We run pallet-stand warehouses and move the stands by forklift today. We want a low-profile driverless lifting vehicle that drives under a stand, lifts it and carries it; we operate and repair the fleet ourselves.

1. Payload 1,500 kg: a 1200 x 1000 mm pallet on its stand. The centre of gravity lies up to 100 mm off centre and 1,200 mm above the floor.
2. The opening under a stand is 270 mm high and 980 mm wide on all four sides, between feet at the corners. The stand may rest on two cross beams 1,000 mm apart. Its feet must be carried at least 20 mm clear of the floor. Lifting takes at most 8 s.
3. The vehicle turns on the spot within a 1,450 mm circle. In narrow aisles the stand must keep its heading meanwhile; a quarter turn takes at most 4 s.
4. Speed at least 1.3 m/s empty and 1.0 m/s loaded.
5. Dry indoor concrete with dips and ridges up to 10 mm.
6. An 8-hour shift on one charge. Our 48 V chargers have two contacts, one 40 mm above the other, centred 95 mm above the floor. They push with up to 200 N.
7. It reads code labels on the floor and under the middle of each stand.
8. People walk in the same aisles, so it must suit ISO 3691-4, including the danger of crushing while it lifts.
9. Mass at most 300 kg, for our workshop lift tables.
10. Our fitters must be able to change fuses, motor electronics and battery on site with hand tools. With a flat battery it must still set its load down and clear the aisle.
11. We need 300 a year at about EUR 18,000 each.

We expect a maker of industrial vehicles with its own machining, sheet-metal, welding and assembly shops, and regular suppliers of castings, forgings, plastics, rubber, gears, coatings, electronics and catalogue drives.

**Design reasoning**

**What the brief loads onto the machine**

1. **Weights.** With 250 kg of its own, the loaded vehicle presses on the floor with 1,750 x 9.81 = 17.2 kN. The lift raises the payload and about 90 kg of deck, ring and lift frame: 15.6 kN.

2. **Height.** The deck top lies at 245 mm lowered and 305 mm raised. That leaves 25 mm under a stand, and lifts it 35 mm off the floor. Everything else has to share what lies below.

**Lifting 1.6 t out of a flat box**

3. **Arms, not scissors.** A scissor with 460 mm arms, folded to 40 mm, needs 15.6 kN x 11.5 = 179 kN of horizontal push at the start. Four screw jacks fit, but they must be kept in step and have four nuts that wear. I choose four 70 mm arms on two cross shafts, tied by coupling rods. Four links carry the lift frame, and four posts guide it.

4. **One crank drives them.** At mid-stroke the frame rises 30 mm per radian of crank, so the crank needs 15.6 kN x 30 mm = 470 N m, about 560 with friction. The 800:1 cycloidal gearbox is rated at 700 N m. At 650 N m the rod pushes with 22 kN. The crank therefore runs in two bushes in its own housing, and the gearbox gives only torque. At 3,000 rpm the 134 degree stroke takes 6 s.

**Keeping the stand's heading**

5. **A turntable on the lift.** A slewing ring of 336 mm bore leaves the middle open for the label camera. Off-centre load and braking tilt it with 14.7 kN x 0.1 m + 1,500 kg x 1.0 m/s2 x 0.94 m = 2.9 kN m; it is rated at 20. The motor gives 300 N m at the ring through 300:1. The pallet's inertia is about 305 kg m2, so a quarter turn takes about 2.6 s.

6. **Steel carrier, aluminium deck.** The carrier, of S690 steel, is 15 mm thick at the ring and stepped to 10 and 7 mm outside it, so that it clears the covers when it sags. The deck is 8 mm aluminium, about 19 kg. In steel it would weigh 36 kg more, which takes my 278 kg sum of the pieces past the mass limit.

**Grip, loaded and empty**

7. **Rockers instead of springs.** Sprung drive wheels would need 5.2 kN for grip under load, but the empty vehicle weighs only 2.5 kN and would be lifted off its castors. So each drive wheel shares a rocker with a castor, and a cross rocker carries the other two castors. The frame stands on three pivots, and the drive wheels keep 430/660 x 200/430 = 30% of a centred load.

8. **Where the side pivots lie.** They are 230 mm ahead of the centre. With the load 100 mm forward, 130 mm of lever remains: 14.7 kN x 0.13 m = 1.9 kN m against 1,500 kg x 1.0 m/s2 x 1.12 m = 1.7 kN m in a stop. Pivots 100 mm nearer the wheels would give more grip, but leave only 0.4 kN m. The frame's own weight adds 0.5 kN m, and tail buffers on the rockers catch a nod.

9. **Wheels and drives.** The wheel is 160 mm across. When it rises 10 mm its top reaches 170 mm, just under the cover's shoulder; a 180 mm wheel would pass through it. To accelerate at 0.5 m/s2 with 2% rolling resistance, each wheel needs 49 N m. A 1.2 kW servo through 20:1 gives 60 rated and 130 peak, and 1.5 m/s at 3,600 rpm.

**Seeing, and not crushing**

10. **A stepped cover.** The shoulder lies at 175 mm, so the end scanners look out at about 186 mm, below the deck. Smaller scanners at the sides fill the wedges between them. Pressure strips on the roof stop the lift and raise it again if something lies in the gap. Both ends have bumpers and stop buttons.

11. **Round ends.** They are arcs about the centre, and the drive wheels stand on the middle line. Turning on the spot sweeps 1,277 mm over the bumpers.

**Power and wiring**

12. **Battery.** 220 W on average for 8 h is 1.76 kWh; a 48 V, 40 Ah pack holds 1.92. It is built to the bay behind the charging end.

13. **Cables.** Those to the rockers and lift frame hang free to fixed clips. Nothing electric turns with the deck, so there is no slip ring.

**How it is made at 300 a year**

- Frame, rockers and lift frame: laser-cut S355 plates, welded. Castings would need patterns and thick walls; the price aim favours plates. Tabs in slots set webs and cheeks in line, and the shafts' seats are cut after welding.
- Covers: thermoformed ABS. Injection moulds of this size would not pay back. Both covers have the same formed shape, cut to different lengths, so the rear one carries an unused flat for the charger.
- Shafts, pins, crank and posts: turned and ground. The arms are cut from quenched and tempered 42CrMo4, with broached squares.
- Tyres: polyurethane moulded onto aluminium hubs. Corner lenses: moulded polycarbonate.
- Brackets and trays: laser-cut sheet, bent where needed.
- Bought: servos, gearboxes, slewing ring, castors, lined bushes, scanners, cameras, safety edges, battery, drivers, computer and safety controller.

**Order of assembly, and the way back in**

1. Weld and coat the frame; fit the floor units, camera bridge and guides.
2. Fit shafts, crank drive and linkages, lower the lift frame onto its posts, then fit the links.
3. Fit rockers, wheels and castors, then trays, battery and harness.
4. Fit side skirts, bumpers and covers, and last the carrier and deck.

For service the lift is raised, the deck turned crosswise and the isolator locked off. Only its motor's brake holds the lift up, so two steel stands, 280 mm high and 320 mm wide, are to come with each vehicle; they aren't drawn yet. Before anyone reaches in, they go on the floor under the carrier's ends, which now jut out at both sides, 290 mm up; the lift can then sink 10 mm at most. Each cover then lifts 45 mm and comes off endwise, baring plugs and the main and charge fuses. The battery lifts out once the deck plate is unscrewed. If the lift itself has failed, deck and carrier must come off first.

**Against the brief**

- Payload 1,500 kg: to be tested. With the stand on two beams I estimate 220 MPa in the carrier. A test at 1.25 times the load, 100 mm off centre, comes to about 335 MPa. S355 steel, with a yield of 355, would leave little reserve; the carrier is therefore of S690, which yields at twice that stress but costs more.
- Opening 270 x 980 mm: met, 245 x 877 mm over the bumpers.
- Feet 20 mm clear: missed over dips. It is 35 mm in the middle, and about 24 mm at the end that sags most. With both rear castors in a 10 mm dip, the rear feet, 490 mm behind the centre, sink a further 10 x 720/660 = 11 mm, which leaves about 13 mm. The lift needs at least 7 mm more stroke, so its arms and crank must be worked out anew.
- Lift in 8 s: met by calculation, 6 s.
- Turning circle 1,450 mm: met, 1,277 mm, which also stays inside the stand's feet, 1,386 mm apart across the corners. Quarter turn in 4 s: met by calculation, 2.6 s.
- Speed: met, 1.5 m/s empty and 1.2 m/s loaded.
- Floor 10 mm uneven: missed when starting against a square ridge, otherwise to be tested. A drive wheel can drop 15 mm against its castor before the buffer touches. But the cross rocker's arms bend and twist on a step. With the load 100 mm rearward, a square 10 mm edge pushes a rear castor back with 4.1 kN x 0.93 = 3.8 kN. Arms of 20 mm would see about 340 MPa there, as much as S355 bears. They are 25 mm thick and see 134 + 74 = 208 MPa of bending and 64 of twist, together √(208² + 3 x 64²) = 235 MPa. Hitting the ridge at speed adds a shock, which must be tried under full load. Starting against a ridge fails: over a square 10 mm edge the two rear castors need 6.0 kN x 0.93 = 5.6 kN, but the drives peak at 2 x 130 N m / 0.08 m = 3.3 kN. Either the control must back off and take the edge with a run, or the castors need larger wheels; this must be settled before release.
- Stopping at 1.0 m/s2: to be tested. By the weights at rest, with the castors trailing, it needs a friction of 0.36 with a centred load and 0.44 with the load 100 mm rearward, and more in reverse, where braking takes weight off the drive wheels. In such a reverse stop a rear castor briefly sees 5.6 kN with the load at its limits, 14% over what a 500 kg castor may carry. The castors are therefore rated at 600 kg (5.9 kN), within the same height of 100 mm. The scanner fields are set by the longest stop measured.
- 8-hour shift: missed once the battery has aged. On the average draw a new one has only 8% left, and one aged to 80% lasts 1.92 x 0.8 / 0.22 = 7 hours. A pack that may age to 80% must start with 1.76 / 0.8 = 2.2 kWh: 50 Ah. Covers, webs and lift leave the bay no room to grow, so the pack's maker must work out whether this fits. Once aged it too has only 8% left, so the draw must be measured over a whole shift.
- Charger: met, contacts 40 mm apart, centred at 95 mm. Two stays take the 200 N push to the front bulkhead. To hold the empty vehicle against it, the braked drive wheels need a friction of 0.2 kN / (0.3 x 2.5 kN) = 0.27, less than in a stop.
- Code labels: cameras look up and down from the centre; reading is to be tested.
- ISO 3691-4: missed, and the whole is still to be assessed. The side scanners are not safety-rated, hence the pressure strips. But these don't keep a turning stand off people, nor hands out of the 25 mm gap that closes between deck and stand as it lifts, so safety-rated side scanners must be fitted, with fields that cover both dangers; they are larger and dearer, and their place, their masts and the openings in the covers have to be worked out anew. The model below has neither these scanners, nor the 50 Ah battery, nor the longer stroke; all three hold up its release. The bumpers give only a few millimetres and protect at creeping speed; above that the scanners must.
- Mass 300 kg: to be tested. It is specified at 250 kg; my sum of the pieces is nearer 278. The larger battery, the safety-rated side scanners and what the stronger castors may weigh more add some 9 kg, 4.5 of them in the battery. That leaves only 13 kg, so it must be weighed with them.
- Repairs on site: met for the main and charge fuses, drivers and battery, with the covers and deck off as described. The drivers' own fuses lie under the camera bridge; reaching them is to be tested.
- Flat battery: a hand-held 48 V pack on the charging contacts wakes the vehicle, opens the wheel brakes and powers the lift down; to be tested. To clear the aisle it must then be pushed by hand while the brake release is held. The force this takes against the wheel gearboxes isn't shown and has to be worked out.
- EUR 18,000: not costed; that must be done, with the changes named here, before release. Plate weldments, thermoformed covers, lined bushes and one lift motor serve it.

design.py (build123d, millimetres) builds the pieces and their assembly, and ends with product, the parts list, where each made piece names the folder of its shop programs. Its other words: bodies: what moves as one, the first standing still; joins: how the copies of a body hold; joints: a tree, each at 0 in the pose drawn; stops: copies that meet at the end of a range; loops: pins that close a linkage; couples: gears, screws, belts and cables; rolls: how it runs on the floor; cables: drawn only; order: each copy with the way it comes from, and how far; show: about six seconds of the product at work; along: threaded on before the wire is fixed; bends: pressed aside as the other moves; carries: the load of its use; yearly: how many are made in a year; spec: the ratings, loads, sizes and flows of such a product; drives: what moves each axis; tools: tool points with their payload. Part 1 of 6:

FILE: design.py
"""Under-ride lifting robot for 1500 kg. X runs along the body, the charging contacts face -X."""

import functools
import math

from build123d import *


BASE = (Align.CENTER, Align.CENTER, Align.MIN)
HANG = (Align.CENTER, Align.CENTER, Align.MAX)
SIDES = (1, -1)
QUARTERS = [(-1, 1), (-1, -1), (1, 1), (1, -1)]
PITCH = {3: 0.5, 4: 0.7, 5: 0.8, 6: 1, 8: 1.25, 10: 1.5, 12: 1.75, 16: 2}
TAP_DRILL = {3: 2.5, 4: 3.3, 5: 4.2, 6: 5, 8: 6.8, 10: 8.5, 16: 14}
CLEAR = {3: 3.4, 4: 4.5, 5: 5.5, 6: 6.6, 8: 9, 10: 11, 16: 17.5}
SUNK_HEAD = 2.24  # ISO 10642: head diameter over thread diameter
RUN, PRESS = 0.04, 0.04  # a running shaft is so much under its bore, a pressed one so much over
LEAD_IN = 1
EDGE_BREAK = 0.3  # of cut edges that a hand meets


def sin(angle):
    return math.sin(math.radians(angle))


def cos(angle):
    return math.cos(math.radians(angle))


def tan(angle):
    return math.tan(math.radians(angle))


def polar(radius, angle):
    return (radius * cos(angle), radius * sin(angle))


def circle_of(diameter, count, start=0):
    return [polar(diameter / 2, start + 360 * k / count) for k in range(count)]


def grid_of(length, width, x=0, y=0):
    return [(x + i * length / 2, y + j * width / 2) for i, j in QUARTERS]


def holes(points, diameter):
    """Discs for round holes, as a sketch of their own that the caller adds or subtracts."""
    with BuildSketch(mode=Mode.PRIVATE) as pattern:
        with Locations(*points):
            Circle(diameter / 2)
    return pattern.sketch


def blind_thread(d, depth):
    """The room of a blind tapped hole with its pilot, mouth at the origin."""
    core, pilot = TAP_DRILL[d] / 2, depth + 2 * PITCH[d]
    return turned([(0, 0), (d / 2, 0), (d / 2, -depth), (core, -depth), (core, -pilot), (0, -pilot - core / tan(70))])


def turned(profile):
    """A solid of revolution about Z from its (radius, z) corners."""
    with BuildPart(mode=Mode.PRIVATE) as part:
        with BuildSketch(Plane.XZ):
            Polygon(*profile, align=None)
        revolve(axis=Axis.Z)
    return part.part


def bent_section(corners, thickness, radius):
    """Section of a bent sheet from the corners of its middle line; radius is the inside one."""
    with BuildSketch(mode=Mode.PRIVATE) as section:
        with BuildLine(mode=Mode.PRIVATE) as middle:
            FilletPolyline(*corners, radius=radius + thickness / 2)
        trace(middle.edges(), line_width=thickness)
    return section.sketch


# ---------------------------------------------------------------- body and shells

END_R, HALF_WIDTH, CORNER_R = 625, 425, 80  # the body's plan at the shell's lower edge
SHELL_Z, SHOULDER_Z, TIER_Z = 70.5, 175, 224
DRAFT, WALL = 2.5, 3
EASE = 0.4  # the sheet's free side lies a little fuller in its corners
SHOULDER_EDGE_R, TIER_EDGE_R, TIER_FOOT_R, CREASE_R, NOTCH_ROOT_R = 7, 7, 5, 6, 2.5
TIER_X, TIER_Y, TIER_R = 495, 387, 180  # the upper tier at its foot
SEAM_X, SEAM_GAP = 122, 1
TOP_OPENING = (690, 690, 200)  # length, width, corner radius
NOTCH_X, NOTCH_Y, NOTCH_Z = 546, 271, 77  # inner corner of a depth camera's notch, on its floor
NOTCH_LEAN, NOTCH_SPLAY = 9, 22
NOTCH_SCREW = (551, 275)
DEPTH_Y, DEPTH_Z, DEPTH_WINDOW = 288, 123.5, (84, 16)
PAD_X, PAD_W, PAD_TOP, PAD_DRAFT, PAD_RAMP, PAD_R = 625.5, 122, 139, 1, 45, 8  # flat land round the charging block
CHARGE_W, CHARGE_H, CHARGE_Z = 94, 72, 95
DOCK_EYE, DOCK_EYE_Z, DOCK_EYE_THREAD = (30, 20, 4), 154, 12
PORT_Y, PORT_Z, PORT_D = -97, 135, 19
RELEASE_Y, RELEASE_Z, RELEASE_SLOT = 108, 122, (28, 20)
CUP_ANGLE, CUP_Z, CUP_L, CUP_H = 18.4, 136, 112, 44
LIDAR_X, LIDAR_OPENING, LIDAR_OPENING_X = 562, (92, 82), 558
SIDE_LIDAR_X, SIDE_LIDAR_Y = 184, 389
SIDE_LIDAR_OPENING = (46, 413, 207)  # length, edge on the shoulder, edge on the tier
LIGHT_ENDS = ((524, 340, 97), (446, 420, 92))  # upper corners of the notch over a corner light
LIGHT_FACING = 48
BEZEL_Z, BEZEL_H, BEZEL_T, BEZEL_SLOT_H, BEZEL_EDGE_R = 198, 37, 4, 16, 2
SIDE_BEZEL = (228, 205, 158)  # length, screw centres, slot
END_BEZEL = (333, 310, 263)
SHELL_SCREW_X, SHELL_SCREW_Z = (-275, -131, 113, 131, 275), 78.5
SEAM_SCREW_X, SEAM_SCREW_Z = (113, 131), 213
SHELL_HOLE = 4  # wide, so that the plastic can grow
TRIM_R = 3.2  # inside corners of routed openings
GAP = 0.5  # round what looks through a shell
ISOLATOR_X, ISOLATOR_Z, ISOLATOR_OPENING = -350, 112, 52  # the battery isolator's knob, in the right side
PINCH_STRIP, PINCH_Y, PINCH_END, PINCH_SEAM = (12, 2.5), 370, 310, 4  # pressure strips on the roof along both sides: section, middle, ends, and gap at the seam
PINCH_LEAD_X, PINCH_LEAD_HOLE = 300, 5

HALF_TURN = Rot(0, 0, 180)
CUP_R = END_R - (CUP_Z - SHELL_Z) * tan(DRAFT)


def side_face(side, x, z):
    """The shell's outer face on a long side: local x along the body, local z outward."""
    foot_y, foot_z = (TIER_Y, SHOULDER_Z) if z > SHOULDER_Z else (HALF_WIDTH, SHELL_Z)
    return Plane((x, side * (foot_y - (z - foot_z) * tan(DRAFT)), z), (-side, 0, 0), (0, side * cos(DRAFT), sin(DRAFT)))


def tier_end_face(z):
    return Plane((-TIER_X + (z - SHOULDER_Z) * tan(DRAFT), 0, z), (0, -1, 0), (-cos(DRAFT), 0, sin(DRAFT)))


def radial_face(angle, radius, z):
    """Upright plane that faces outward at a bearing from -X toward -Y."""
    return Plane((-radius * cos(angle), -radius * sin(angle), z), (sin(angle), -cos(angle), 0), (-cos(angle), -sin(angle), 0))


def notch_face(side):
    """The leaning wall of a depth camera's notch, at the middle of its window."""
    x = -NOTCH_X + (DEPTH_Z - NOTCH_Z) * tan(NOTCH_LEAN)
    return Plane((x, side * DEPTH_Y, DEPTH_Z), (0, -1, 0), (-cos(NOTCH_LEAN), 0, sin(NOTCH_LEAN)))


def plan(inset=0, end_r=END_R, half_width=HALF_WIDTH, corner_r=CORNER_R):
    """Straight sides between two arcs about the centre."""
    with BuildSketch(mode=Mode.PRIVATE) as outline:
        Circle(end_r - inset)
        Rectangle(3 * end_r, 2 * (half_width - inset), mode=Mode.INTERSECT)
        fillet(outline.vertices().filter_by(lambda v: abs(v.Y) > 1), corner_r - inset)
    return outline.sketch


@functools.cache
def skin(inset=0, skirt=0):
    """The solid under a shell's outer face, or with an inset its inner one; contact end toward -X."""
    low, ease = SHELL_Z - skirt, EASE * bool(inset)
    with BuildPart() as body:
        with BuildSketch(Plane.XY.offset(low)):
            add(plan(inset - skirt * tan(DRAFT)))
        extrude(amount=SHOULDER_Z - inset - low, taper=DRAFT)
        fillet(body.edges().group_by(Axis.Z)[-1], SHOULDER_EDGE_R - inset + ease)
        with BuildSketch(Plane.XY.offset(SHOULDER_Z - inset)):
            back = inset * (1 - tan(DRAFT))
            RectangleRounded(2 * (TIER_X - back), 2 * (TIER_Y - back), TIER_R - back)
        extrude(amount=TIER_Z - SHOULDER_Z, taper=DRAFT)
        fillet(body.edges().group_by(Axis.Z)[-1], TIER_EDGE_R - inset + ease)
        shoulder = body.faces().filter_by(Plane.XY).sort_by(Axis.Z)[1]
        fillet(shoulder.inner_wires()[0].edges(), TIER_FOOT_R + inset - ease)
        land = charging_land(inset)
        add(land.split(Plane.XY.offset(low)))
        on_land = [e for f in body.faces() if f.bounding_box().size.Y < 2 * PAD_W and f.center().X < -END_R + 20 and f.center().Z > low + 1 for e in f.edges()]
        fillet([e for e in on_land if sum(e.is_same(other) for other in on_land) == 1 and e.center().Z > low + 1], PAD_R + inset)
        for side in SIDES:
            notch = camera_notch(side, inset)
            add(notch, mode=Mode.SUBTRACT)
            walls = [f for f in body.faces() if notch.distance_to(f.position_at(0.5, 0.5)) < 0.01 and f.bounding_box().size.Y < 80 and f.distance_to((-NOTCH_X, side * NOTCH_Y, NOTCH_Z)) < 12]
            edges = [e for f in walls for e in f.edges()]
            fillet([e for e in edges if sum(e.is_same(other) for other in edges) == 1], CREASE_R - inset + ease)
    return body.part


def charging_land(inset):
    """The flat land round the charging block, which ramps down into the end wall."""
    face = Plane((-PAD_X, 0, SHELL_Z), (0, -1, 0), (-cos(PAD_DRAFT), 0, sin(PAD_DRAFT))).offset(-inset)
    back = inset * tan(PAD_RAMP / 2)
    with BuildPart(mode=Mode.PRIVATE) as land:
        with BuildSketch(face):
            RectangleRounded(PAD_W - 2 * back, 2 * (PAD_TOP - SHELL_Z - back), PAD_R - back)
        extrude(amount=-8, taper=PAD_RAMP - 90)
        fillet(land.faces().sort_by(Axis.X)[0].edges(), PAD_R - inset)
    return land.part


def camera_notch(side, inset):
    """The wedge that a depth camera looks out of."""
    floor, lean = NOTCH_Z - inset, (sin(NOTCH_LEAN), 0, cos(NOTCH_LEAN))
    back = inset * (1 - sin(NOTCH_LEAN)) / cos(NOTCH_LEAN)
    x, y = -NOTCH_X + back, NOTCH_Y - inset + back * tan(NOTCH_SPLAY)
    corners = [(x, side * y), (x, side * (y + 80)), (x - 60, side * (y + 80)), (x - 60, side * (y - 60 * tan(NOTCH_SPLAY)))]
    with BuildPart(mode=Mode.PRIVATE) as wedge:
        with BuildSketch(Plane.XY.offset(floor)):
            Polygon(*corners[::side], align=None)
        extrude(amount=(SHOULDER_Z + 2 - floor) / cos(NOTCH_LEAN), dir=lean)
        fillet(wedge.edges().filter_by(lambda e: e.distance_to((x, side * y, floor)) < 0.01), NOTCH_ROOT_R + inset - 2 * EASE * bool(inset))
    return wedge.part


def light_notch(side):
    """Plane and outline of the notch over a corner light."""
    face = radial_face(side * LIGHT_FACING, END_R, SHELL_Z)
    near, far = (face.to_local_coords(Vector(-x, -side * y, z)) for x, y, z in LIGHT_ENDS)
    with BuildSketch(mode=Mode.PRIVATE) as notch:
        corners = [(near.X, -TRIM_R - 1), (far.X, -TRIM_R - 1), (far.X, far.Y), (near.X, near.Y)]
        Polygon(*corners[::side], align=None)
        fillet(notch.vertices(), TRIM_R)
    return face, notch.sketch


def side_lidar_opening(side):
    """Plane and outline of the opening that is routed aslant through shoulder and tier."""
    length, edge_y, edge_z = SIDE_LIDAR_OPENING
    low, high = Vector(-SIDE_LIDAR_X, side * edge_y, SHOULDER_Z), side_face(side, -SIDE_LIDAR_X, edge_z).origin
    face = Plane((low + high) / 2, (-side, 0, 0), (0, side, 1))
    return face, rounded(length, (high - low).dot(face.y_dir))


def rounded(length, width, radius=TRIM_R):
    with BuildSketch(mode=Mode.PRIVATE) as outline:
        RectangleRounded(length, width, radius)
    return outline.sketch


def oblong(length, width, rotation=0):
    with BuildSketch(mode=Mode.PRIVATE) as outline:
        SlotOverall(length, width, rotation)
    return outline.sketch


def disc(diameter):
    with BuildSketch(mode=Mode.PRIVATE) as outline:
        Circle(diameter / 2)
    return outline.sketch


def end_wall(y, z):
    """The end wall's outer face on the centre line or beside it, square to X."""
    return Plane((-math.sqrt((END_R - (z - SHELL_Z) * tan(DRAFT)) ** 2 - y**2), y, z), (0, -1, 0), (-1, 0, 0))


DOCK_EYE_FACE = Plane(end_wall(0, DOCK_EYE_Z).origin, (0, -1, 0), (-cos(DRAFT), 0, sin(DRAFT)))
CUP_FACE = radial_face(CUP_ANGLE, CUP_R, CUP_Z)


def shell_openings(front):
    """Routed openings of a shell that lies with its end toward -X: name, plane, outline, depth."""
    openings = [
        ("top opening", Plane.XY.offset(TIER_Z), rounded(*TOP_OPENING), 4),
        ("scanner opening", Plane((-LIDAR_OPENING_X, 0, SHOULDER_Z)), rounded(*LIDAR_OPENING), 4),
        ("end vent", tier_end_face(BEZEL_Z), rounded(END_BEZEL[2] + 4, BEZEL_SLOT_H + 4), 4),
        ("button cup opening", CUP_FACE, oblong(CUP_L + GAP, CUP_H + GAP), 8),
    ]
    for side in SIDES:
        openings.append(("depth camera window", notch_face(side), oblong(*DEPTH_WINDOW, 90), 3.6))
        openings.append(("corner light notch", *light_notch(side), 28))
        if front:
            openings.append(("side vent", side_face(side, 0, BEZEL_Z), rounded(SIDE_BEZEL[2] + 4, BEZEL_SLOT_H + 4), 4))
        else:
            openings.append(("side scanner opening", *side_lidar_opening(side), 25))
    if front:
        openings += [
            ("charging block notch", end_wall(0, CHARGE_Z), rounded(CHARGE_W + 2 * GAP, CHARGE_H + 2 * GAP), 6),
            ("camera port", end_wall(PORT_Y, PORT_Z), disc(PORT_D), 6),
            ("brake release opening", end_wall(RELEASE_Y, RELEASE_Z), oblong(*RELEASE_SLOT, 90), 7),
            ("isolator opening", side_face(1, ISOLATOR_X, ISOLATOR_Z), disc(ISOLATOR_OPENING), 4),
        ]
    return openings


def bezel_screws(face, bezel):
    return [face.shift_origin(face.from_local_coords((way * bezel[1] / 2, 0, 0))) for way in SIDES]


def notch_screw(side):
    return Plane((-NOTCH_SCREW[0], side * NOTCH_SCREW[1], NOTCH_Z))


def shell_holes(front):
    """Drilled holes of a shell that lies with its end toward -X: plane and diameter."""
    way = 1 if front else -1
    drilled = [(face, CLEAR[4]) for face in bezel_screws(tier_end_face(BEZEL_Z), END_BEZEL)]
    for side in SIDES:
        for row, z in ((SHELL_SCREW_X, SHELL_SCREW_Z), (SEAM_SCREW_X, SEAM_SCREW_Z)):
            drilled += [(side_face(side, way * x, z), SHELL_HOLE) for x in row if (x < SEAM_X) == front]
        drilled += [(notch_screw(side), SHELL_HOLE), (Plane((-PINCH_LEAD_X, side * PINCH_Y, TIER_Z)), PINCH_LEAD_HOLE)]
        if front:
            drilled += [(face, CLEAR[4]) for face in bezel_screws(side_face(side, 0, BEZEL_Z), SIDE_BEZEL)]
    return drilled + [(DOCK_EYE_FACE, DOCK_EYE_THREAD + 0.5)] * front


def shell(front):
    way = 1 if front else -1
    with BuildPart() as part:
        add(skin())
        add(skin(WALL, 5), mode=Mode.SUBTRACT)
        split(bisect_by=Plane.YZ.offset(way * SEAM_X - SEAM_GAP / 2), keep=Keep.BOTTOM)
        for _, face, outline, depth in shell_openings(front):
            with BuildSketch(face.offset(4)):
                add(outline)
            extrude(amount=-4 - depth, mode=Mode.SUBTRACT)
        for face, diameter in shell_holes(front):
            with Locations(face.offset(1)):
                Cylinder(diameter / 2, WALL + 2, align=HANG, mode=Mode.SUBTRACT)
    return part.part


def make_front_shell():
    return shell(True)


def make_rear_shell():
    return shell(False)


# ---------------------------------------------------------------- what sits on the shells

CUP_DEPTH, CUP_WALL, CUP_DRAFT, CUP_FLANGE = 14, 2, 10, 7  # a moulding of its own, since the shell can't be formed with it
CUP_FLOOR_R, CUP_RIM_R = 2, 1.5
CUP_ROOT_R = 1.2  # where the wall meets the back of the flange
BUTTON_HOLE, START_AT, STOP_AT = 16.2, -26, 19
SEAM_PLATE = (36, 14, 3)
SEAM_PLATE_DROP = 3  # its middle under the screws
BAFFLE, BAFFLE_SPACER = (218, 34, 2), (4.3, 8, 5)  # behind each side vent: air passes round it, a finger can't reach the tyre


def bezel(length, centres, slot):
    with BuildPart() as part:
        with BuildSketch():
            SlotOverall(length, BEZEL_H)
            RectangleRounded(slot, BEZEL_SLOT_H, TRIM_R, mode=Mode.SUBTRACT)
        extrude(amount=BEZEL_T)
        fillet(part.edges().group_by(Axis.Z)[-1], BEZEL_EDGE_R)
        with Locations(*circle_of(centres, 2)):
            Hole(CLEAR[4] / 2)
    return part.part


def make_side_bezel():
    return bezel(*SIDE_BEZEL)


def make_end_bezel():
    return bezel(*END_BEZEL)


def make_vent_baffle():
    with BuildPart() as part:
        with BuildSketch():
            RectangleRounded(*BAFFLE[:2], 4)
            add(holes(circle_of(SIDE_BEZEL[1], 2), CLEAR[4]), mode=Mode.SUBTRACT)
        extrude(amount=BAFFLE[2])
    return part.part


def make_pinch_strip(front):
    """It lies on the roof, from near the tier's corner to the seam; its lead leaves downward at the origin."""
    width, thickness = PINCH_STRIP
    length = PINCH_END + (SEAM_X if front else -SEAM_X) - PINCH_SEAM
    with BuildPart() as part:
        with Locations((PINCH_LEAD_X - PINCH_END, 0, 0)):
            Box(length, width, thickness, align=(Align.MIN, Align.CENTER, Align.MIN))
        fillet(part.edges().filter_by(Axis.X).group_by(Axis.Z)[-1], thickness / 2)
    return part.part


def behind_wall(inset):
    """All that lies further than inset behind the end wall, seen from the button cup."""
    radius, reach = CUP_R - inset, CUP_H
    with BuildPart(mode=Mode.PRIVATE) as part:
        with Locations(Location((0, 0, -CUP_R), (-90, 0, 0))):
            Cone(radius + reach * tan(DRAFT), radius - reach * tan(DRAFT), 2 * reach)
    return part.part


def cup_recess(inset=0):
    """The oval recess, or with a negative inset the cup's back."""
    grow = (CUP_WALL + (CUP_DEPTH - inset) * tan(CUP_DRAFT) + inset) * 2
    with BuildPart(mode=Mode.PRIVATE) as part:
        with BuildSketch(Plane.XY.offset(-CUP_DEPTH + inset)):
            SlotOverall(CUP_L - grow, CUP_H - grow)
        extrude(amount=CUP_DEPTH + 2 - inset, taper=-CUP_DRAFT)
        fillet(part.edges().group_by(Axis.Z)[0], CUP_FLOOR_R - inset)
    return part.part


def make_button_cup():
    with BuildPart() as part:
        with BuildSketch():
            SlotOverall(CUP_L + 2 * CUP_FLANGE, CUP_H + 2 * CUP_FLANGE)  # bonding flange
        extrude(amount=-CUP_DEPTH)
        add(behind_wall(WALL + 0.02), mode=Mode.INTERSECT)
        with BuildSketch(Plane.XY.offset(-CUP_DEPTH)):
            SlotOverall(CUP_L + GAP, CUP_H + GAP)
        extrude(amount=CUP_DEPTH + 2, taper=1)
        add(behind_wall(WALL + CUP_WALL), mode=Mode.SUBTRACT)
        with BuildPart():
            add(cup_recess(-CUP_WALL))
            add(behind_wall(WALL + CUP_WALL / 2), mode=Mode.INTERSECT)
        flange_back = part.faces().filter_by(GeomType.CONE).filter_by(lambda f: len(f.inner_wires()) == 1).sort_by(Axis.Z)[0]
        fillet(flange_back.inner_wires()[0].edges(), CUP_ROOT_R)
        add(behind_wall(0), mode=Mode.INTERSECT)
        add(cup_recess(), mode=Mode.SUBTRACT)
        fillet(part.faces().sort_by(Axis.Z)[-1].inner_wires()[0].edges(), CUP_RIM_R)
        with Locations((START_AT, 0, 0), (STOP_AT, 0, 0)):
            Hole(BUTTON_HOLE / 2)
    return part.part


def make_seam_plate():
    with BuildPart() as part:
        with BuildSketch():
            with Locations((0, -SEAM_PLATE_DROP)):
                RectangleRounded(*SEAM_PLATE[:2], 2)
            add(holes([(x - SEAM_X, 0) for x in SEAM_SCREW_X], 3), mode=Mode.SUBTRACT)
        extrude(amount=SEAM_PLATE[2])
    return part.part


# ---------------------------------------------------------------- skirts, bumpers, lights, charging block

FLOOR_Z, FLOOR_T = 28, 3  # base plate
FLOOR_TOP = FLOOR_Z + FLOOR_T
SKIRT_INSET, SKIRT_T, SKIRT_Z, SKIRT_TOP = 1.5, 3, 25, 70
SKIRT_SPLIT, SIDE_SKIRT_Z, SIDE_SKIRT_T = 300, 20, 2
INSIDE_SKIRT = SKIRT_INSET + SKIRT_T
BUMPER_Z, BUMPER_H, BUMPER_OUT = 25, 18, 15
BUMPER_WALL, BUMPER_TIP = 2, 2.8  # the hollow profile's wall, and that at its tip
BUMPER_RAIL = ((2, 7), (3.5, 11))  # T-rail that the profile snaps over: depth and height of its web, and of its head
BUMPER_SCREW_FACINGS, BUMPER_SCREW_X = (6, 20, 33, 65), 340
RIBBON = (2.5, 7)  # behind the tip, so that the hollow is left to give way after it has switched
BUMPER_LEAD, BUMPER_RAIL_LEAD, BUMPER_LEAD_Z = 6, 4, 35  # holes for the ribbon's lead on the centre line
LEAD_GROMMET = (3.2, 6.3, 7.8, 1.5)  # in the skirt's hole: bore, shank, head and its height
LENS_WALL, LENS_FLANGE, LENS_DEPTH, LENS_DRAFT = 2.5, 6, 31, 0.7  # bonding flange behind the shell, and the mould's draft
LENS_HOLLOW_DRAFT, LENS_HOLLOW_INSET, LENS_HOLLOW_R = 4, 1.9, 3  # the hollow is open below, where the core shuts on the cavity at this angle; its outline at full depth
STUD_HOLE = 5  # over the base plate's M4 studs, with room to set what stands on them
RAIL_T, RAIL_TOP, RAIL_FOOT_Y, RAIL_END = 3, 86, 399, 298  # cover rail behind the side skirt
RAIL_WHEEL_NOTCH = (164, 46)  # length and top
RAIL_STUDS = [(x, 409) for x in (-280, -200, 200, 280)]
CHARGE_T = 22.5
CONTACT, CONTACT_PITCH = (75, 20, 15), 40
CONTACT_R = 2.7  # corners that a cutter of 5 leaves in the pockets
CONTACT_SCREWS, CHARGE_SCREWS, CONTACT_THREAD, CHARGE_THREAD = 36, 60, 10, 15  # centres, and depths of the M5 threads
CONTACT_POCKET, CONTACT_FLOOR = (CONTACT[0] + 0.4, CONTACT[1] + 0.4), CHARGE_T - CONTACT[2] + GAP
CONTACT_SLEEVE, SLEEVE_HOLE = (5.3, 8, CONTACT_FLOOR), 8.2  # the screws clamp the leads to the copper through brass, not through acetal

CORNER_Y = HALF_WIDTH - CORNER_R
CORNER_ANGLE = math.degrees(math.asin(CORNER_Y / (END_R - CORNER_R)))
CORNER_X = (END_R - CORNER_R) * cos(CORNER_ANGLE)


def on_plan(inset, facing):
    """The point of the plan's contact end, +Y half, whose normal is turned so far from -X."""
    if facing <= CORNER_ANGLE:
        return (-(END_R - inset) * cos(facing), (END_R - inset) * sin(facing))
    return (-CORNER_X - (CORNER_R - inset) * cos(facing), CORNER_Y + (CORNER_R - inset) * sin(facing))


def end_band(outer, inner, split_x):
    """The strip between two insets of the plan, round the contact end."""
    with BuildSketch(mode=Mode.PRIVATE) as band:
        add(plan(outer))
        add(plan(inner), mode=Mode.SUBTRACT)
        with Locations((-split_x, 0)):
            Rectangle(END_R, 3 * HALF_WIDTH, align=(Align.MAX, Align.CENTER), mode=Mode.INTERSECT)
    return band.sketch


BUMPER_MIDDLE, BUMPER_END = BUMPER_Z + BUMPER_H / 2, SKIRT_SPLIT + GAP + BUMPER_OUT


def bumper_screws(depth=0):
    """Planes of a bumper rail's screws, so far outside the skirt."""
    inset = SKIRT_INSET - depth
    half = [(on_plan(inset, facing), facing) for facing in BUMPER_SCREW_FACINGS] + [((-BUMPER_SCREW_X, HALF_WIDTH - inset), 90)]
    return [Plane((x, side * y, BUMPER_MIDDLE), (0, 0, 1), (-cos(facing), side * sin(facing), 0)) for side in SIDES for (x, y), facing in half]


def end_skirt(front):
    with BuildPart() as part:
        with BuildSketch(Plane.XY.offset(SKIRT_Z)):
            add(end_band(SKIRT_INSET, INSIDE_SKIRT, SKIRT_SPLIT + GAP))
        extrude(amount=SKIRT_TOP - SKIRT_Z)
        levels = part.edges().group_by(Axis.Z)
        chamfer(levels[0] + levels[-1], EDGE_BREAK)
        with BuildSketch(Plane.YZ.offset(-END_R)):
            add(holes([(0, BUMPER_LEAD_Z)], BUMPER_LEAD))
            if front:
                with Locations((0, CHARGE_Z)):
                    Rectangle(CHARGE_W + 2 * GAP, CHARGE_H + 2 * GAP)
        extrude(amount=20, mode=Mode.SUBTRACT)
        with Locations(*bumper_screws()):
            Cylinder(3 / 2, 3 * SKIRT_T, mode=Mode.SUBTRACT)
    return part.part


def make_front_skirt():
    return end_skirt(True)


def make_rear_skirt():
    return end_skirt(False)


def make_side_skirt():
    with BuildPart() as part:
        with BuildSketch():
            RectangleRounded(2 * SKIRT_SPLIT, SKIRT_TOP - SIDE_SKIRT_Z, 1)
        extrude(amount=SIDE_SKIRT_T)
    return part.part


def rail_line():
    """Middle line (y, z) of the cover rail; its upright lies against the shell's inner face."""
    lean = lambda z: HALF_WIDTH - (WALL + RAIL_T / 2) / cos(DRAFT) - (z - SHELL_Z) * tan(DRAFT)
    foot = FLOOR_TOP + RAIL_T / 2
    return [(RAIL_FOOT_Y, foot), (lean(foot), foot), (lean(RAIL_TOP), RAIL_TOP)]


def rail_threads():
    return [side_face(1, x, SHELL_SCREW_Z).offset(-WALL) for x in sorted({way * x for x in SHELL_SCREW_X for way in SIDES})]


def make_cover_rail():
    with BuildPart() as part:
        with BuildSketch(Plane.YZ):
            add(bent_section(rail_line(), RAIL_T, RAIL_T))
        extrude(amount=RAIL_END, both=True)
        with Locations((0, HALF_WIDTH, RAIL_WHEEL_NOTCH[1])):
            Box(RAIL_WHEEL_NOTCH[0], 80, 40, align=HANG, mode=Mode.SUBTRACT)
        with Locations(*[(x, y, FLOOR_TOP) for x, y in RAIL_STUDS]):
            Cylinder(STUD_HOLE / 2, 3 * RAIL_T, mode=Mode.SUBTRACT)
        with Locations(*rail_threads()):
            Cylinder(3 / 2, 3 * RAIL_T, mode=Mode.SUBTRACT)
    return part.part


def round_the_end(section, cap=False):
    """A section, drawn outward and upward from the skirt's face, that runs round the end skirt."""
    side_y = HALF_WIDTH - SKIRT_INSET
    start = Plane((-BUMPER_END, side_y, BUMPER_MIDDLE), (0, 1, 0), (1, 0, 0)) * section
    with BuildPart(mode=Mode.PRIVATE) as part:
        if cap:
            revolve(start, Axis((-BUMPER_END, side_y, 0), (0, 0, -1)), 90)
        extrude(start, CORNER_X - BUMPER_END, dir=(-1, 0, 0))
        corner = Axis((-CORNER_X, CORNER_Y, 0), (0, 0, 1))
        straight_end = Pos(BUMPER_END - CORNER_X, 0, 0) * start
        revolve(straight_end, corner, 90 - CORNER_ANGLE)
        revolve(straight_end.rotate(corner, 90 - CORNER_ANGLE), Axis.Z, CORNER_ANGLE)
        mirror(about=Plane.XZ)
    return part.part


def strip(near, far, height):
    with BuildSketch(mode=Mode.PRIVATE) as section:
        with Locations(((near + far) / 2, 0)):
            Rectangle(far - near, height)
    return section.sketch


def d_section(inset):
    with BuildSketch(mode=Mode.PRIVATE) as section:
        add(strip(inset, BUMPER_OUT - inset, BUMPER_H - 2 * inset))
        fillet(section.vertices().group_by(Axis.X)[-1], BUMPER_H / 2 - 0.5 - inset)
    return section.sketch


def make_bumper():
    """A hollow D-section, open toward its rail, with a rounded cap at each end."""
    with BuildSketch() as hollow:
        add(d_section(BUMPER_WALL))
        add(strip(0, BUMPER_OUT - BUMPER_TIP, BUMPER_H), mode=Mode.INTERSECT)
        add(strip(-1, BUMPER_WALL + 1, BUMPER_RAIL[0][1]))
    with BuildPart() as part:
        add(round_the_end(d_section(0), cap=True))
        add(round_the_end(hollow.sketch), mode=Mode.SUBTRACT)
    return part.part


def make_ribbon_switch():
    front = BUMPER_OUT - BUMPER_TIP
    with BuildPart() as part:
        add(round_the_end(strip(front - RIBBON[0], front, RIBBON[1])))
    return part.part


def make_bumper_rail():
    (neck, web), (depth, head) = BUMPER_RAIL
    with BuildSketch() as section:
        add(strip(0, neck, web))
        add(strip(neck, depth, head))
    with BuildPart() as part:
        add(round_the_end(section.sketch))
        with Locations(*bumper_screws(depth)):
            CounterSinkHole(CLEAR[3] / 2, 3 * SUNK_HEAD / 2, 2 * depth, 90)
        with BuildSketch(Plane.YZ.offset(-END_R)):
            add(holes([(0, BUMPER_LEAD_Z)], BUMPER_RAIL_LEAD))
        extrude(amount=2 * depth, both=True, mode=Mode.SUBTRACT)
    return part.part


def make_lead_grommet():
    """Pushed in from inside the skirt, whose face is at z = 0."""
    bore, shank, head, height = LEAD_GROMMET
    with BuildPart() as part:
        Cylinder(head / 2, height, align=BASE)
        Cylinder(shank / 2, SKIRT_T - GAP, align=HANG)
        Hole(bore / 2)
    return part.part


def light_wall(side, inset, skirt=0):
    """All that lies further than inset behind the shell's face, seen from a corner light."""
    with BuildPart(mode=Mode.PRIVATE) as part:
        with BuildSketch(Plane.XY.offset(SHELL_Z - skirt)):
            add(plan(inset - skirt * tan(DRAFT)))
        extrude(amount=50 + 2 * skirt, taper=DRAFT)
    return light_notch(side)[0].to_local_coords(part.part)


def lens_prism(outline, draft=LENS_DRAFT):
    """An outline of a corner lens, drawn out along the mould's pull with its draft."""
    with BuildPart(mode=Mode.PRIVATE) as prism:
        with BuildSketch(Plane.XY.offset(-LENS_DEPTH)):
            add(outline)
        extrude(amount=LENS_DEPTH, taper=draft)
    return prism.part


def lens_hollow(side):
    """Outline of the hollow in a corner lens's back."""
    with BuildSketch(mode=Mode.PRIVATE) as outline:
        add(light_notch(side)[1])
        offset(amount=-LENS_HOLLOW_INSET - LENS_HOLLOW_R)
        offset(amount=LENS_HOLLOW_R)
    return outline.sketch


def corner_lens(side):
    """A shallow tray that fills its notch flush, on a flange."""
    notch, back = light_notch(side)[1], WALL + LENS_WALL
    with BuildPart() as part:
        with BuildPart():
            add(lens_prism(offset(notch, LENS_FLANGE, mode=Mode.PRIVATE)))
            add(light_wall(side, WALL + 0.02), mode=Mode.INTERSECT)
        with BuildPart():
            add(lens_prism(offset(notch, -GAP / 4, mode=Mode.PRIVATE)))
            add(light_wall(side, 0), mode=Mode.INTERSECT)
        with BuildPart(mode=Mode.SUBTRACT):
            add(lens_prism(lens_hollow(side), LENS_HOLLOW_DRAFT))
            add(light_wall(side, LENS_WALL), mode=Mode.INTERSECT)
        add(light_wall(side, back), mode=Mode.SUBTRACT)
        split(bisect_by=Plane((0, 0, -LENS_DEPTH), z_dir=(0, cos(LENS_DRAFT), -sin(LENS_DRAFT))))
    return part.part


def make_left_corner_lens():
    return corner_lens(1)


def make_right_corner_lens():
    return corner_lens(-1)


CONTACT_CENTRES = [(0, CONTACT_PITCH / 2), (0, -CONTACT_PITCH / 2)]
CONTACT_SCREW_POINTS = grid_of(CONTACT_SCREWS, CONTACT_PITCH)
CHARGE_SCREW_POINTS = [(CHARGE_SCREWS / 2, 0), (-CHARGE_SCREWS / 2, 0)]


def make_charging_block():
    with BuildPart() as part:
        with BuildSketch():
            RectangleRounded(CHARGE_W, CHARGE_H, CONTACT_R)
        extrude(amount=CHARGE_T)
        with BuildSketch(Plane.XY.offset(CHARGE_T)):
            with Locations(*CONTACT_CENTRES):
                RectangleRounded(*CONTACT_POCKET, CONTACT_R)
        extrude(amount=CONTACT_FLOOR - CHARGE_T, mode=Mode.SUBTRACT)
        with Locations(*CONTACT_SCREW_POINTS):
            Hole(SLEEVE_HOLE / 2)
        with Locations(*[Location((x, y, 0), (180, 0, 0)) for x, y in CHARGE_SCREW_POINTS]):
            add(blind_thread(5, CHARGE_THREAD), mode=Mode.SUBTRACT)
    return part.part


def make_charging_contact():
    with BuildPart() as part:
        with BuildSketch():
            RectangleRounded(*CONTACT[:2], CONTACT_R)
        extrude(amount=CONTACT[2])
        with Locations(*[Location((way * CONTACT_SCREWS / 2, 0, 0), (180, 0, 0)) for way in SIDES]):
            add(blind_thread(5, CONTACT_THREAD), mode=Mode.SUBTRACT)
    return part.part


# ---------------------------------------------------------------- deck

DECK_TOP, DECK_T, DECK_EDGE_R = 245, 8, 2
DECK_R, DECK_HALF_WIDTH, DECK_CORNER_R = 600, 415, 100
WINDOW = 150
DECK_RECESS, DECK_RECESS_X, DECK_RECESS_DEPTH = (52, 92), 449, 2.5
DECK_HOLE = 14
DECK_GROUP, DECK_GROUP_X, DECK_GROUP_Y = (30, 40), (-406, 194), 219
DECK_HOLES = [p for x in DECK_GROUP_X for side in SIDES for p in grid_of(*DECK_GROUP, x, side * DECK_GROUP_Y)] + [p for x in (-176, 423) for p in grid_of(90, 484, x)]
DECK_SCREWS = grid_of(700, 700) + grid_of(1000, 250) + [(0, 275), (0, -275), (115, 0), (-115, 0)]
DECK_Z = DECK_TOP - DECK_T


def make_deck():
    with BuildPart() as part:
        with BuildSketch():
            add(plan(0, DECK_R, DECK_HALF_WIDTH, DECK_CORNER_R))
            Rectangle(WINDOW, WINDOW, mode=Mode.SUBTRACT)
            add(holes(DECK_HOLES, DECK_HOLE), mode=Mode.SUBTRACT)
        extrude(amount=DECK_T)
        fillet(part.faces().sort_by(Axis.Z)[-1].outer_wire().edges(), DECK_EDGE_R)
        chamfer(part.faces().sort_by(Axis.Z)[0].outer_wire().edges(), EDGE_BREAK)
        with BuildSketch(Plane.XY.offset(DECK_T)):
            with Locations((DECK_RECESS_X, 0)):
                RectangleRounded(*DECK_RECESS, TRIM_R)
        extrude(amount=-DECK_RECESS_DEPTH, mode=Mode.SUBTRACT)
        with Locations(*[(x, y, DECK_T) for x, y in DECK_SCREWS]):
            CounterSinkHole(CLEAR[6] / 2, 6 * SUNK_HEAD / 2, counter_sink_angle=90)
    return part.part



WHEEL_D, WHEEL_W, WHEEL_Y = 160, 60, 350  # diameter, width and inner face
TYRE_T, TYRE_EDGE_R, TYRE_CROWN = 8, 4, 0.5
HUB_BORE, HUB_WEB, HUB_PILOT = 132, (38, 50), 32  # the web lies between these depths
HUB_SCREWS = circle_of(54, 6)
WHEEL_Z = WHEEL_D / 2
PIVOT_X = -230  # the side rockers' pivots, about which the frame would tip when it brakes; the wheels keep 30 % of the weight
ROCK, WHEEL_RISE = 3, 2.5  # a rocker's swing each way, and that which lifts a wheel to just under the shell
ROCKER_Y, ROCKER_T, ROCKER_NECK = 325, 20, 45  # side rockers, and their height where the caster twists them
ROCKER_WINDOW = (-122, 84, 104, 44)  # x, z, length, height
ROCKER_TAIL = (112, 24)  # end and height of the tail that meets the stop pads
ROCKER_EYE = 104  # square round the wheel reducer
CROSS_Z, CROSS_T, CROSS_EYE_R = 125, 25, 42  # cross rocker; its arms are thick enough for a square ridge of 10 under full load
CASTER_X, CASTER_Y, CASTER_H, CASTER_WELL = 430, 270, 100, 156  # casters, and their wells in the base plate
CASTER_PLATE, CASTER_SCREWS = (100, 8), grid_of(80, 80)
CASTER_PAD_T, CASTER_PAD_W, CASTER_PAD_REACH, CASTER_PAD_HOLE = 12, 104, 82, 50  # it reaches under a side rocker
CASTER_PAD_CORNER = 26  # cut off beside the corner lights
BOSS_D, BOSS_SEAT, BOSS_L = 60, 60.2, 56  # the rockers' pivot bosses
PIVOT_BUSH = (35, 39, 26, 47, 2)  # bore, outside, length, flange and wall
BOSS_Y, END_PLAY = 317, 0.2
AXLE_X, AXLE_TUBE = -140, (50, 70, 5, 9)  # the axle is cranked round the lift's arms: its tube's width, height, wall and corner radius
AXLE_ARM_Y, AXLE_ARM_T, AXLE_ARM_RIM, AXLE_EYE_R = 286, 20, 12, 36
STUB_D, STUB_BEAD = 45, 6  # stub axles, and what stands through for the inner weld
WELD_PLAY = 0.2  # round what is welded into a cut hole, and round a pin through two welded plates
KEEPER, KEEPER_SCREWS, KEEPER_DEPTH = (70, 26, 6), 44, 5  # keeper plate of the cross pin
KEEPER_SLOT = KEEPER[2] + 0.4
END_CAP, END_THREAD = (50, 10), 18  # on the stub axles
STOP_PAD = (30, 10, 5)  # rubber stops of the rockers
TAIL_BUFFER, TAIL_SQUEEZE = (30, 10, 12), 6  # under each rocker's tail: from 2 degrees on it takes up the frame's pitching
WHEEL_REDUCER_BARREL, WHEEL_REDUCER_SCREWS = 90, grid_of(82, 82)
PAD_Z = CASTER_H + CASTER_PAD_T
PIVOT_SPAN = BOSS_L + 2 * PIVOT_BUSH[4] + 2 * END_PLAY
AXLE_SHOULDER = BOSS_Y - PIVOT_BUSH[4] - END_PLAY
AXLE_END = AXLE_SHOULDER + PIVOT_SPAN
STUB_START, AXLE_REACH = AXLE_ARM_Y - STUB_BEAD, AXLE_ARM_Y + AXLE_ARM_T + STUB_BEAD

# ---------------------------------------------------------------- lift and turntable

STROKE, ARM_R, DRIVE_PIN_ANGLE = 60, 70, 55  # parallelogram lift
OVERTRAVEL = 2  # then the collars' buffers meet; 1 further the crank is at its dead centre, so it can't jam the lift
LUG_X, SHAFT_Z = 230, 85  # lift lugs and shafts
SHAFT_X = (-LUG_X - ARM_R, LUG_X - ARM_R)
SHAFT_D, SHAFT_BUSH, SQUARE, SQUARE_R, SQUARE_PLAY = 42, (40, 44, 26, 53, 2), 32, 4, 0.08  # lift shafts with square ends
SHAFT_PLAY, SHAFT_SHIM = 0.1, (40, 50, 1)  # the play lets a web lean; the shims are picked to leave the end play
ARM_Y, ARM_T, ARM_HUB_R = 214, 20, 32  # lift arms
SHAFT_CAP, SHAFT_THREAD = (50, 12), 26  # an M16 screw at 200 N m holds each arm on its shoulder against 580 N m of tilt; the drive rod gives 410
FORK_SLOT, FORK_CHEEK, FORK_ROOT = 17, 9, 47  # the drive arm's fork, which holds the drive pin on both sides of the rod; the slot ends so far from the shaft
FORK_LOBES = (((39, -36), 8), ((ARM_R, 0), 19), ((39, 11), 8))  # its outline: centres, along and across the line to the pin, and radii
DRIVE_PIN_HEAD, DRIVE_PIN_RECESS = (31, 3), 32
LINK_BUSH, DRIVE_BUSH = (20, 23, 16.5, 30, 1.5), (25, 28, 16.5, 35, 1.5)  # as PIVOT_BUSH
ROD_T, ROD_W, EYE_R, DRIVE_EYE_R = 14, 22, 18, 21  # rods and links, faced from plate
LINK_L, DRIVE_ROD_L = 110, 112
PIN_COLLAR, PIN_TIP = (8, 3), 2  # collar over the pin's diameter, and its length; what stands beyond the circlip
PIN_PLAY, LUG_FLOAT, CRANK_FLOAT = 0.4, 1.5, 1  # a link or rod is guided by its arm's pin, and floats so far each way on its other one
CIRCLIPS = {20: (19, 2.6, 4, 1.2, 1.3), 25: (23.9, 3, 4.4, 1.2, 1.3), 50: (47, 5.1, 6.9, 2, 2.15)}  # DIN 471: groove, ring width, lug height, thickness, slot
CRANK_X, CRANK_Z, CRANK_R, CRANK_D, CRANK_T = 306, 116, 31, 100, 15  # crank
CRANK_BUSH = (50, 55, 30, 65, 2.5)  # as PIVOT_BUSH; two of them take the rod's 22 kN, and the gearbox only the torque
CRANK_SQUARE, CRANK_SQUARE_D, CRANK_SQUARE_L = 36, 48, 28  # ISO 5211 square drive: across flats and corners, length
HOUSING_D, HOUSING_L, HOUSING_SPIGOT, HOUSING_RECESS = 159, 70, 120, (110, 10)  # crank housing; the recess centres the gearbox
LIFT_REDUCER_SCREWS = circle_of(144, 8, 22.5)  # through web and housing
BLOCK_D, BLOCK_FLANGE, BLOCK_SCREWS = 56, (92, 8), circle_of(75, 4, 45)  # bearing blocks
POST_X, POST_Y, POST_D, POST_COLLAR = 200, 135, 25, (34, 5)  # guide posts
POST_SLEEVE = (14, 20, 13)  # a post's head sits in polyurethane, so that each post follows its own guide: bore, outside, length
POST_STUD, POST_RELIEF, POST_SOCKET = (8, 18), (6.2, 2), (4, 5, 7)  # a key in the socket holds the post while its nut gets 15 N m: across flats, depth, depth of the pilot
GUIDE_W, GUIDE_FRONT, GUIDE_H, GUIDE_BUSH = 44, 19, 60, (25, 28, 25)  # guide blocks
GUIDE_SCREWS, GUIDE_SCREW_Z, GUIDE_THREAD = (26, 26), 146, 14
BUFFER, COLLAR_BUFFER = (38, 26, 5), (34, 25.4, 5)  # rubber rings under the lowered lift frame, and on the posts' collars
LIFT_Z, LIFT_T = 178, 12  # lift frame
LIFT_FRAME, LIFT_NOSE_R, LIFT_NOTCH = (516, 468), 52, (243, 110, 160)  # the notches for the crank housing and the webs' crowns: x of the root, y, width
RIB_T, RIB_END = 8, 8  # ribs under the lift frame, which keep the ring's seat flat; their height at the ends
SIDE_RIB, CROSS_RIB = (43, 100, 170), (55, 100, 158)  # height, half length at that height, and where the slope ends
CROSS_RIB_X = 154
LIFT_FIXTURE_HOLES = grid_of(380, 380)  # they hold the lift frame for welding and milling
SEAT_DEPTH, SEAT_PLAY = 1.5, 0.1  # the slewing ring is centred in a milled seat in the lift frame and one in the carrier
LUG_R = 17
RING_BORE, RING_RACE, RING_H, RING_STEP, RING_FACE = 336, 390, 35, 5, 25  # slewing ring
RING_INNER_SCREWS, RING_OUTER_SCREWS = circle_of(360, 12, 15), circle_of(418, 12)
MODULE, RING_TEETH, PINION_TEETH, BACKLASH = 3, 150, 20, 0.15  # turntable gears
PINION_ANGLE, PINION_Z, PINION_W, PINION_BORE = 162, 191.5, 22, 20  # pinion
KEY = (6, 6, 20)  # DIN 6885 A
GUARD_R, GUARD_T, GUARD_H, GUARD_GAP = 42, 4, 28, 4  # band round the pinion: inside radius, thickness, height, gap to the ring's teeth
KEYWAY_TO = 12.8  # DIN 6885 for a shaft of 20
TURN_REDUCER_PILOT, TURN_REDUCER_SCREWS = 50, circle_of(70, 4, 45)
HOME_SWITCH_X, SWITCH_THREAD = 243, 12  # M12 proximity switches
SWITCH_LAP, LOW_SWITCH_ANGLE = 3, -70  # at its end of the stroke a lift switch's axis lies so far inside its target's edge; the lower one's bearing from the lug's pin
CARRIER_T, CARRIER_R, CARRIER_BORE, CARRIER_ARM = 15, 256, 370, 36  # deck carrier
CARRIER_WING, CARRIER_EDGE_R = ((130, 220), (200, 220), (520, 150), (520, 100)), 15  # corners of half a wing
CARRIER_FORK, CARRIER_FORK_R = (430, 50), 35  # a corner of the fork's root; a wing is whole across its steps, which carry a stand that rests on the deck's ends
CARRIER_STEPS = ((335, 10), (360, 7))  # outside each radius it is milled to that thickness, and clears the shells and their strips when it sags
CARRIER_THREAD, CARRIER_PAD = 12, 14  # where it lies under the deck's holes it is tapped for the fixtures, with a pad of this radius round each

SWING = math.degrees(math.asin(STROKE / 2 / ARM_R))  # the arms swing so far each way from level
TOP_SWING = math.degrees(math.asin((STROKE / 2 + OVERTRAVEL) / ARM_R))
LIFT_TOP = LIFT_Z + LIFT_T
RING_Z = LIFT_TOP - SEAT_DEPTH
RING_TOP_D = MODULE * (RING_TEETH - 4)
PINION_AT = polar(MODULE * (RING_TEETH + PINION_TEETH) / 2, PINION_ANGLE)
POSTS = grid_of(2 * POST_X, 2 * POST_Y)
GUIDE_TOP = LIFT_Z - BUFFER[2]


def arm_pin(shaft_x, angle, swing=-SWING):
    """Where a pin of a lift arm lies, (x, z): 0 is the lift link's, 90 the coupling rod's."""
    x, z = polar(ARM_R, angle + swing)
    return (shaft_x + x, SHAFT_Z + z)


def crank_angle(swing):
    """The crank's bearing with the arms at that swing; it passes under its axis."""
    x, z = arm_pin(SHAFT_X[1], DRIVE_PIN_ANGLE, swing)
    reach = math.hypot(x - CRANK_X, z - CRANK_Z)
    return math.degrees(math.atan2(z - CRANK_Z, x - CRANK_X) + math.acos((reach**2 + CRANK_R**2 - DRIVE_ROD_L**2) / (2 * reach * CRANK_R)))


CRANK_ANGLE = crank_angle(-SWING)
CRANK_SWING = CRANK_ANGLE - crank_angle(TOP_SWING)
CRANK_PIN = (CRANK_X + CRANK_R * cos(CRANK_ANGLE), CRANK_Z + CRANK_R * sin(CRANK_ANGLE))
LUG_Z = SHAFT_Z - STROKE / 2 + math.sqrt(LINK_L**2 - (ARM_R - ARM_R * cos(SWING)) ** 2)

ROD_Y = ARM_Y - PIN_COLLAR[1] - LINK_BUSH[4] - ROD_T  # inner faces of the rods, and of the links
LINK_Y = ARM_Y + ARM_T + PIN_COLLAR[1] + LINK_BUSH[4]
DRIVE_ROD_Y = ARM_Y - (FORK_SLOT + DRIVE_BUSH[2]) / 2 + DRIVE_BUSH[4]
CRANK_Y = DRIVE_ROD_Y - DRIVE_BUSH[4] - CRANK_FLOAT - CRANK_T
LOW_SWITCH = (LUG_X + (LUG_R - SWITCH_LAP) * cos(LOW_SWITCH_ANGLE), LUG_Z + (LUG_R - SWITCH_LAP) * sin(LOW_SWITCH_ANGLE))  # it sees a lift lug
HIGH_SWITCH = arm_pin(SHAFT_X[1], 90, SWING + math.degrees((LINK_BUSH[0] / 2 - SWITCH_LAP) / ARM_R))  # it sees a coupling pin
LIFT_SWITCHES = [LOW_SWITCH, HIGH_SWITCH]  # lowered, raised

# ---------------------------------------------------------------- frame

WEB_Y, WEB_T, WEB_TOP, WEB_END, WEB_END_TOP = 165, 10, 175, 585, 62  # the two long webs
WEB_CROWN_R = 82  # round the crank housing
WEB_MOTOR_WINDOW, WEB_ROCKER_NOTCH = (5, 170, 136, 25), 46  # x, length, top and corner radius: the cables pass beside the motor
WEB_WINDOW = (-420, 78, 116, 56)  # x, z, length, height
WEB_STEP_X, WEB_NOSE_X = -351, -533  # between these the webs are cut down for the battery's head
LAND, LAND_RIM = 1, 1  # lands that are faced in the webs after welding: depth, and what they are wider than their flanges all round
TAB, WEB_TABS, TAB_SLOT = 40, (-420, 240), (40.2, 11)  # webs and cheeks stand with tabs in slots of the base plate, which set them in line
BULKHEAD_X, BULKHEAD_T, BULKHEAD_TOP = (-496, -100, 100), 6, 164  # bulkheads
BULKHEAD_WINDOW = (98, 0, 100, 2 * 135)  # y, z, length, height: an arch, so that cables can lie on the base plate
CHEEK_T, CHEEK_WINDOW, CHEEK_PLAY = 10, (103, 95, 86, 112), 0.3  # cheeks of the cross rocker, and what each may stray in welding
OUTRIGGER_X, OUTRIGGER_T, OUTRIGGER_END, OUTRIGGER_TOP, OUTRIGGER_SLOT_Y = 100, 10, 352, 130, 316  # outriggers
OUTRIGGER_WINDOW = (245, 72, 100, 64)
WHEEL_NOTCH = (164, 310)  # length, and where it begins
CAMERA_HOLE, CAMERA_PANE, CAMERA_TUBE = 80, (90, 3), (90, 2, 112)  # for the floor camera: the glass that lies over it, and the tube that keeps the glass clean
MOTOR_WELLS = ((265, 140, 100), (190, 96, 136))  # a wheel motor sinks into them as its rocker swings: y, length, width
WEB_OUT = WEB_Y + WEB_T
BLOCK_Y, HOUSING_Y = WEB_OUT - LAND, WEB_Y + LAND
CHEEK_X = (CASTER_X - PIVOT_SPAN / 2 - CHEEK_PLAY - CHEEK_T, CASTER_X + PIVOT_SPAN / 2 + CHEEK_PLAY)
# From the wheel's axis down to the squeezed tail buffer, and up to the stop pad.
TAIL_DOWN, TAIL_UP = ((OUTRIGGER_X + OUTRIGGER_T / 2 - PIVOT_X) * tan(swing) + ROCKER_TAIL[1] / 2 / cos(swing) for swing in (ROCK, WHEEL_RISE))
TAIL_SLOT = (WHEEL_Z - TAIL_DOWN - TAIL_BUFFER[2] + TAIL_SQUEEZE, WHEEL_Z + TAIL_UP + STOP_PAD[2])
CROSS_STOP_Z = CROSS_Z - WEB_OUT * tan(ROCK) - (CROSS_Z - PAD_Z) / cos(ROCK)
BLOCK_END = ARM_Y - SHAFT_SHIM[2] - END_PLAY - SHAFT_BUSH[4]
CROSS_PIN = (CHEEK_X[0] - 2, CHEEK_X[1] + CHEEK_T + KEEPER_SLOT + 6)

# ---------------------------------------------------------------- brackets, trays and what they carry

BRACKET_T, STAND_T = 3, 4  # the thicker for those that stand free on the base plate
# The pack is built to its bay, 12.4 litres: a well between the webs, and a head that lies across them. Each part: x of its middle, length, width
BATTERY_WELL, BATTERY_BACK, BATTERY_HEAD = (-407, 162, 322), (-391, 178, 322), (-417, 126, 540)
BATTERY_Z, BATTERY_SEAT, BATTERY_TOP, BATTERY_EDGE_R, BATTERY_CORNER = 32, 130, 218, 3, 12  # the head's front corners are cut off inside the shell's
BATTERY_SCREWS, BATTERY_SCREW_WELL, BATTERY_FOOT, BATTERY_THREAD = 70, 12, 3, 12  # centres, the wells that they stand in, and the wells' floor
ISOLATOR, ISOLATOR_Y, ISOLATOR_FOOT, ISOLATOR_FEET = (60, 60, 40), 353, 34, [(25, 377), (-25, 377)]  # battery isolator, its bracket's face, foot and studs
NOSE_X, NOSE_W, NOSE_TOP_W, NOSE_FOOT, NOSE_FOOT_GAP, NOSE_SHELF = PAD_X - CHARGE_T, 112, 80, 32, 30, 82  # nose bracket
NOSE_STUDS, NOSE_WINDOW = [(-582, 47), (-582, -47)], (58, 18)
LIDAR_Z, LIDAR_SCREWS = 140, grid_of(56, 56)
LIDAR_JACKS, JACK_L, LIDAR_RISE = grid_of(56, 34), 8, 1.5  # set screws that level a scanner, and what they raise it over its shelf
PORT_X, PORT_W, PORT_TOP, PORT_FOOT, PORT_STUDS = 600, 34, 152, 28, [(-580, 9), (-580, -9)]  # port bracket
SIDE_LIDAR_Z, MAST_Y, MAST_FOOT, MAST_W, MAST_SHELF = 170, 366, 19, 40, 42  # scanner mast
MAST_STUDS, SIDE_LIDAR_SCREWS = [(12, 354), (-12, 354)], [(12, 12), (-12, -10)]
# The camera bridge roofs the bay under the deck's window, so that nothing falls on the power terminals
BRIDGE_TOP, BRIDGE_W, BRIDGE_LEG, BRIDGE_BEND, BRIDGE_SCREWS, CODE_CAMERA_SCREWS = 170, 240, 30, 4, [(108, 150), (-108, 150)], 58
DEPTH_CAMERA, DEPTH_CAMERA_RISE, DEPTH_CAMERA_SCREWS = (88, 25, 25), 1.5, 45  # depth camera
CORNER_Z, CORNER_FLANGE, CORNER_FLANGE_TOP = NOTCH_Z - WALL - BRACKET_T, 24, 160  # corner bracket
LIGHT_BOARD, LIGHT_BOARD_SCREWS, LIGHT_BOARD_AT, LIGHT_BOARD_RISE = (84, 22), 72, (598, 37.5), 8  # its middle: radius and bearing
BOARD_T, INTERFACE_BOARD, INTERFACE_SCREWS, INTERFACE_RISE = 1.6, (130, 64), grid_of(120, 50), 8  # interface board
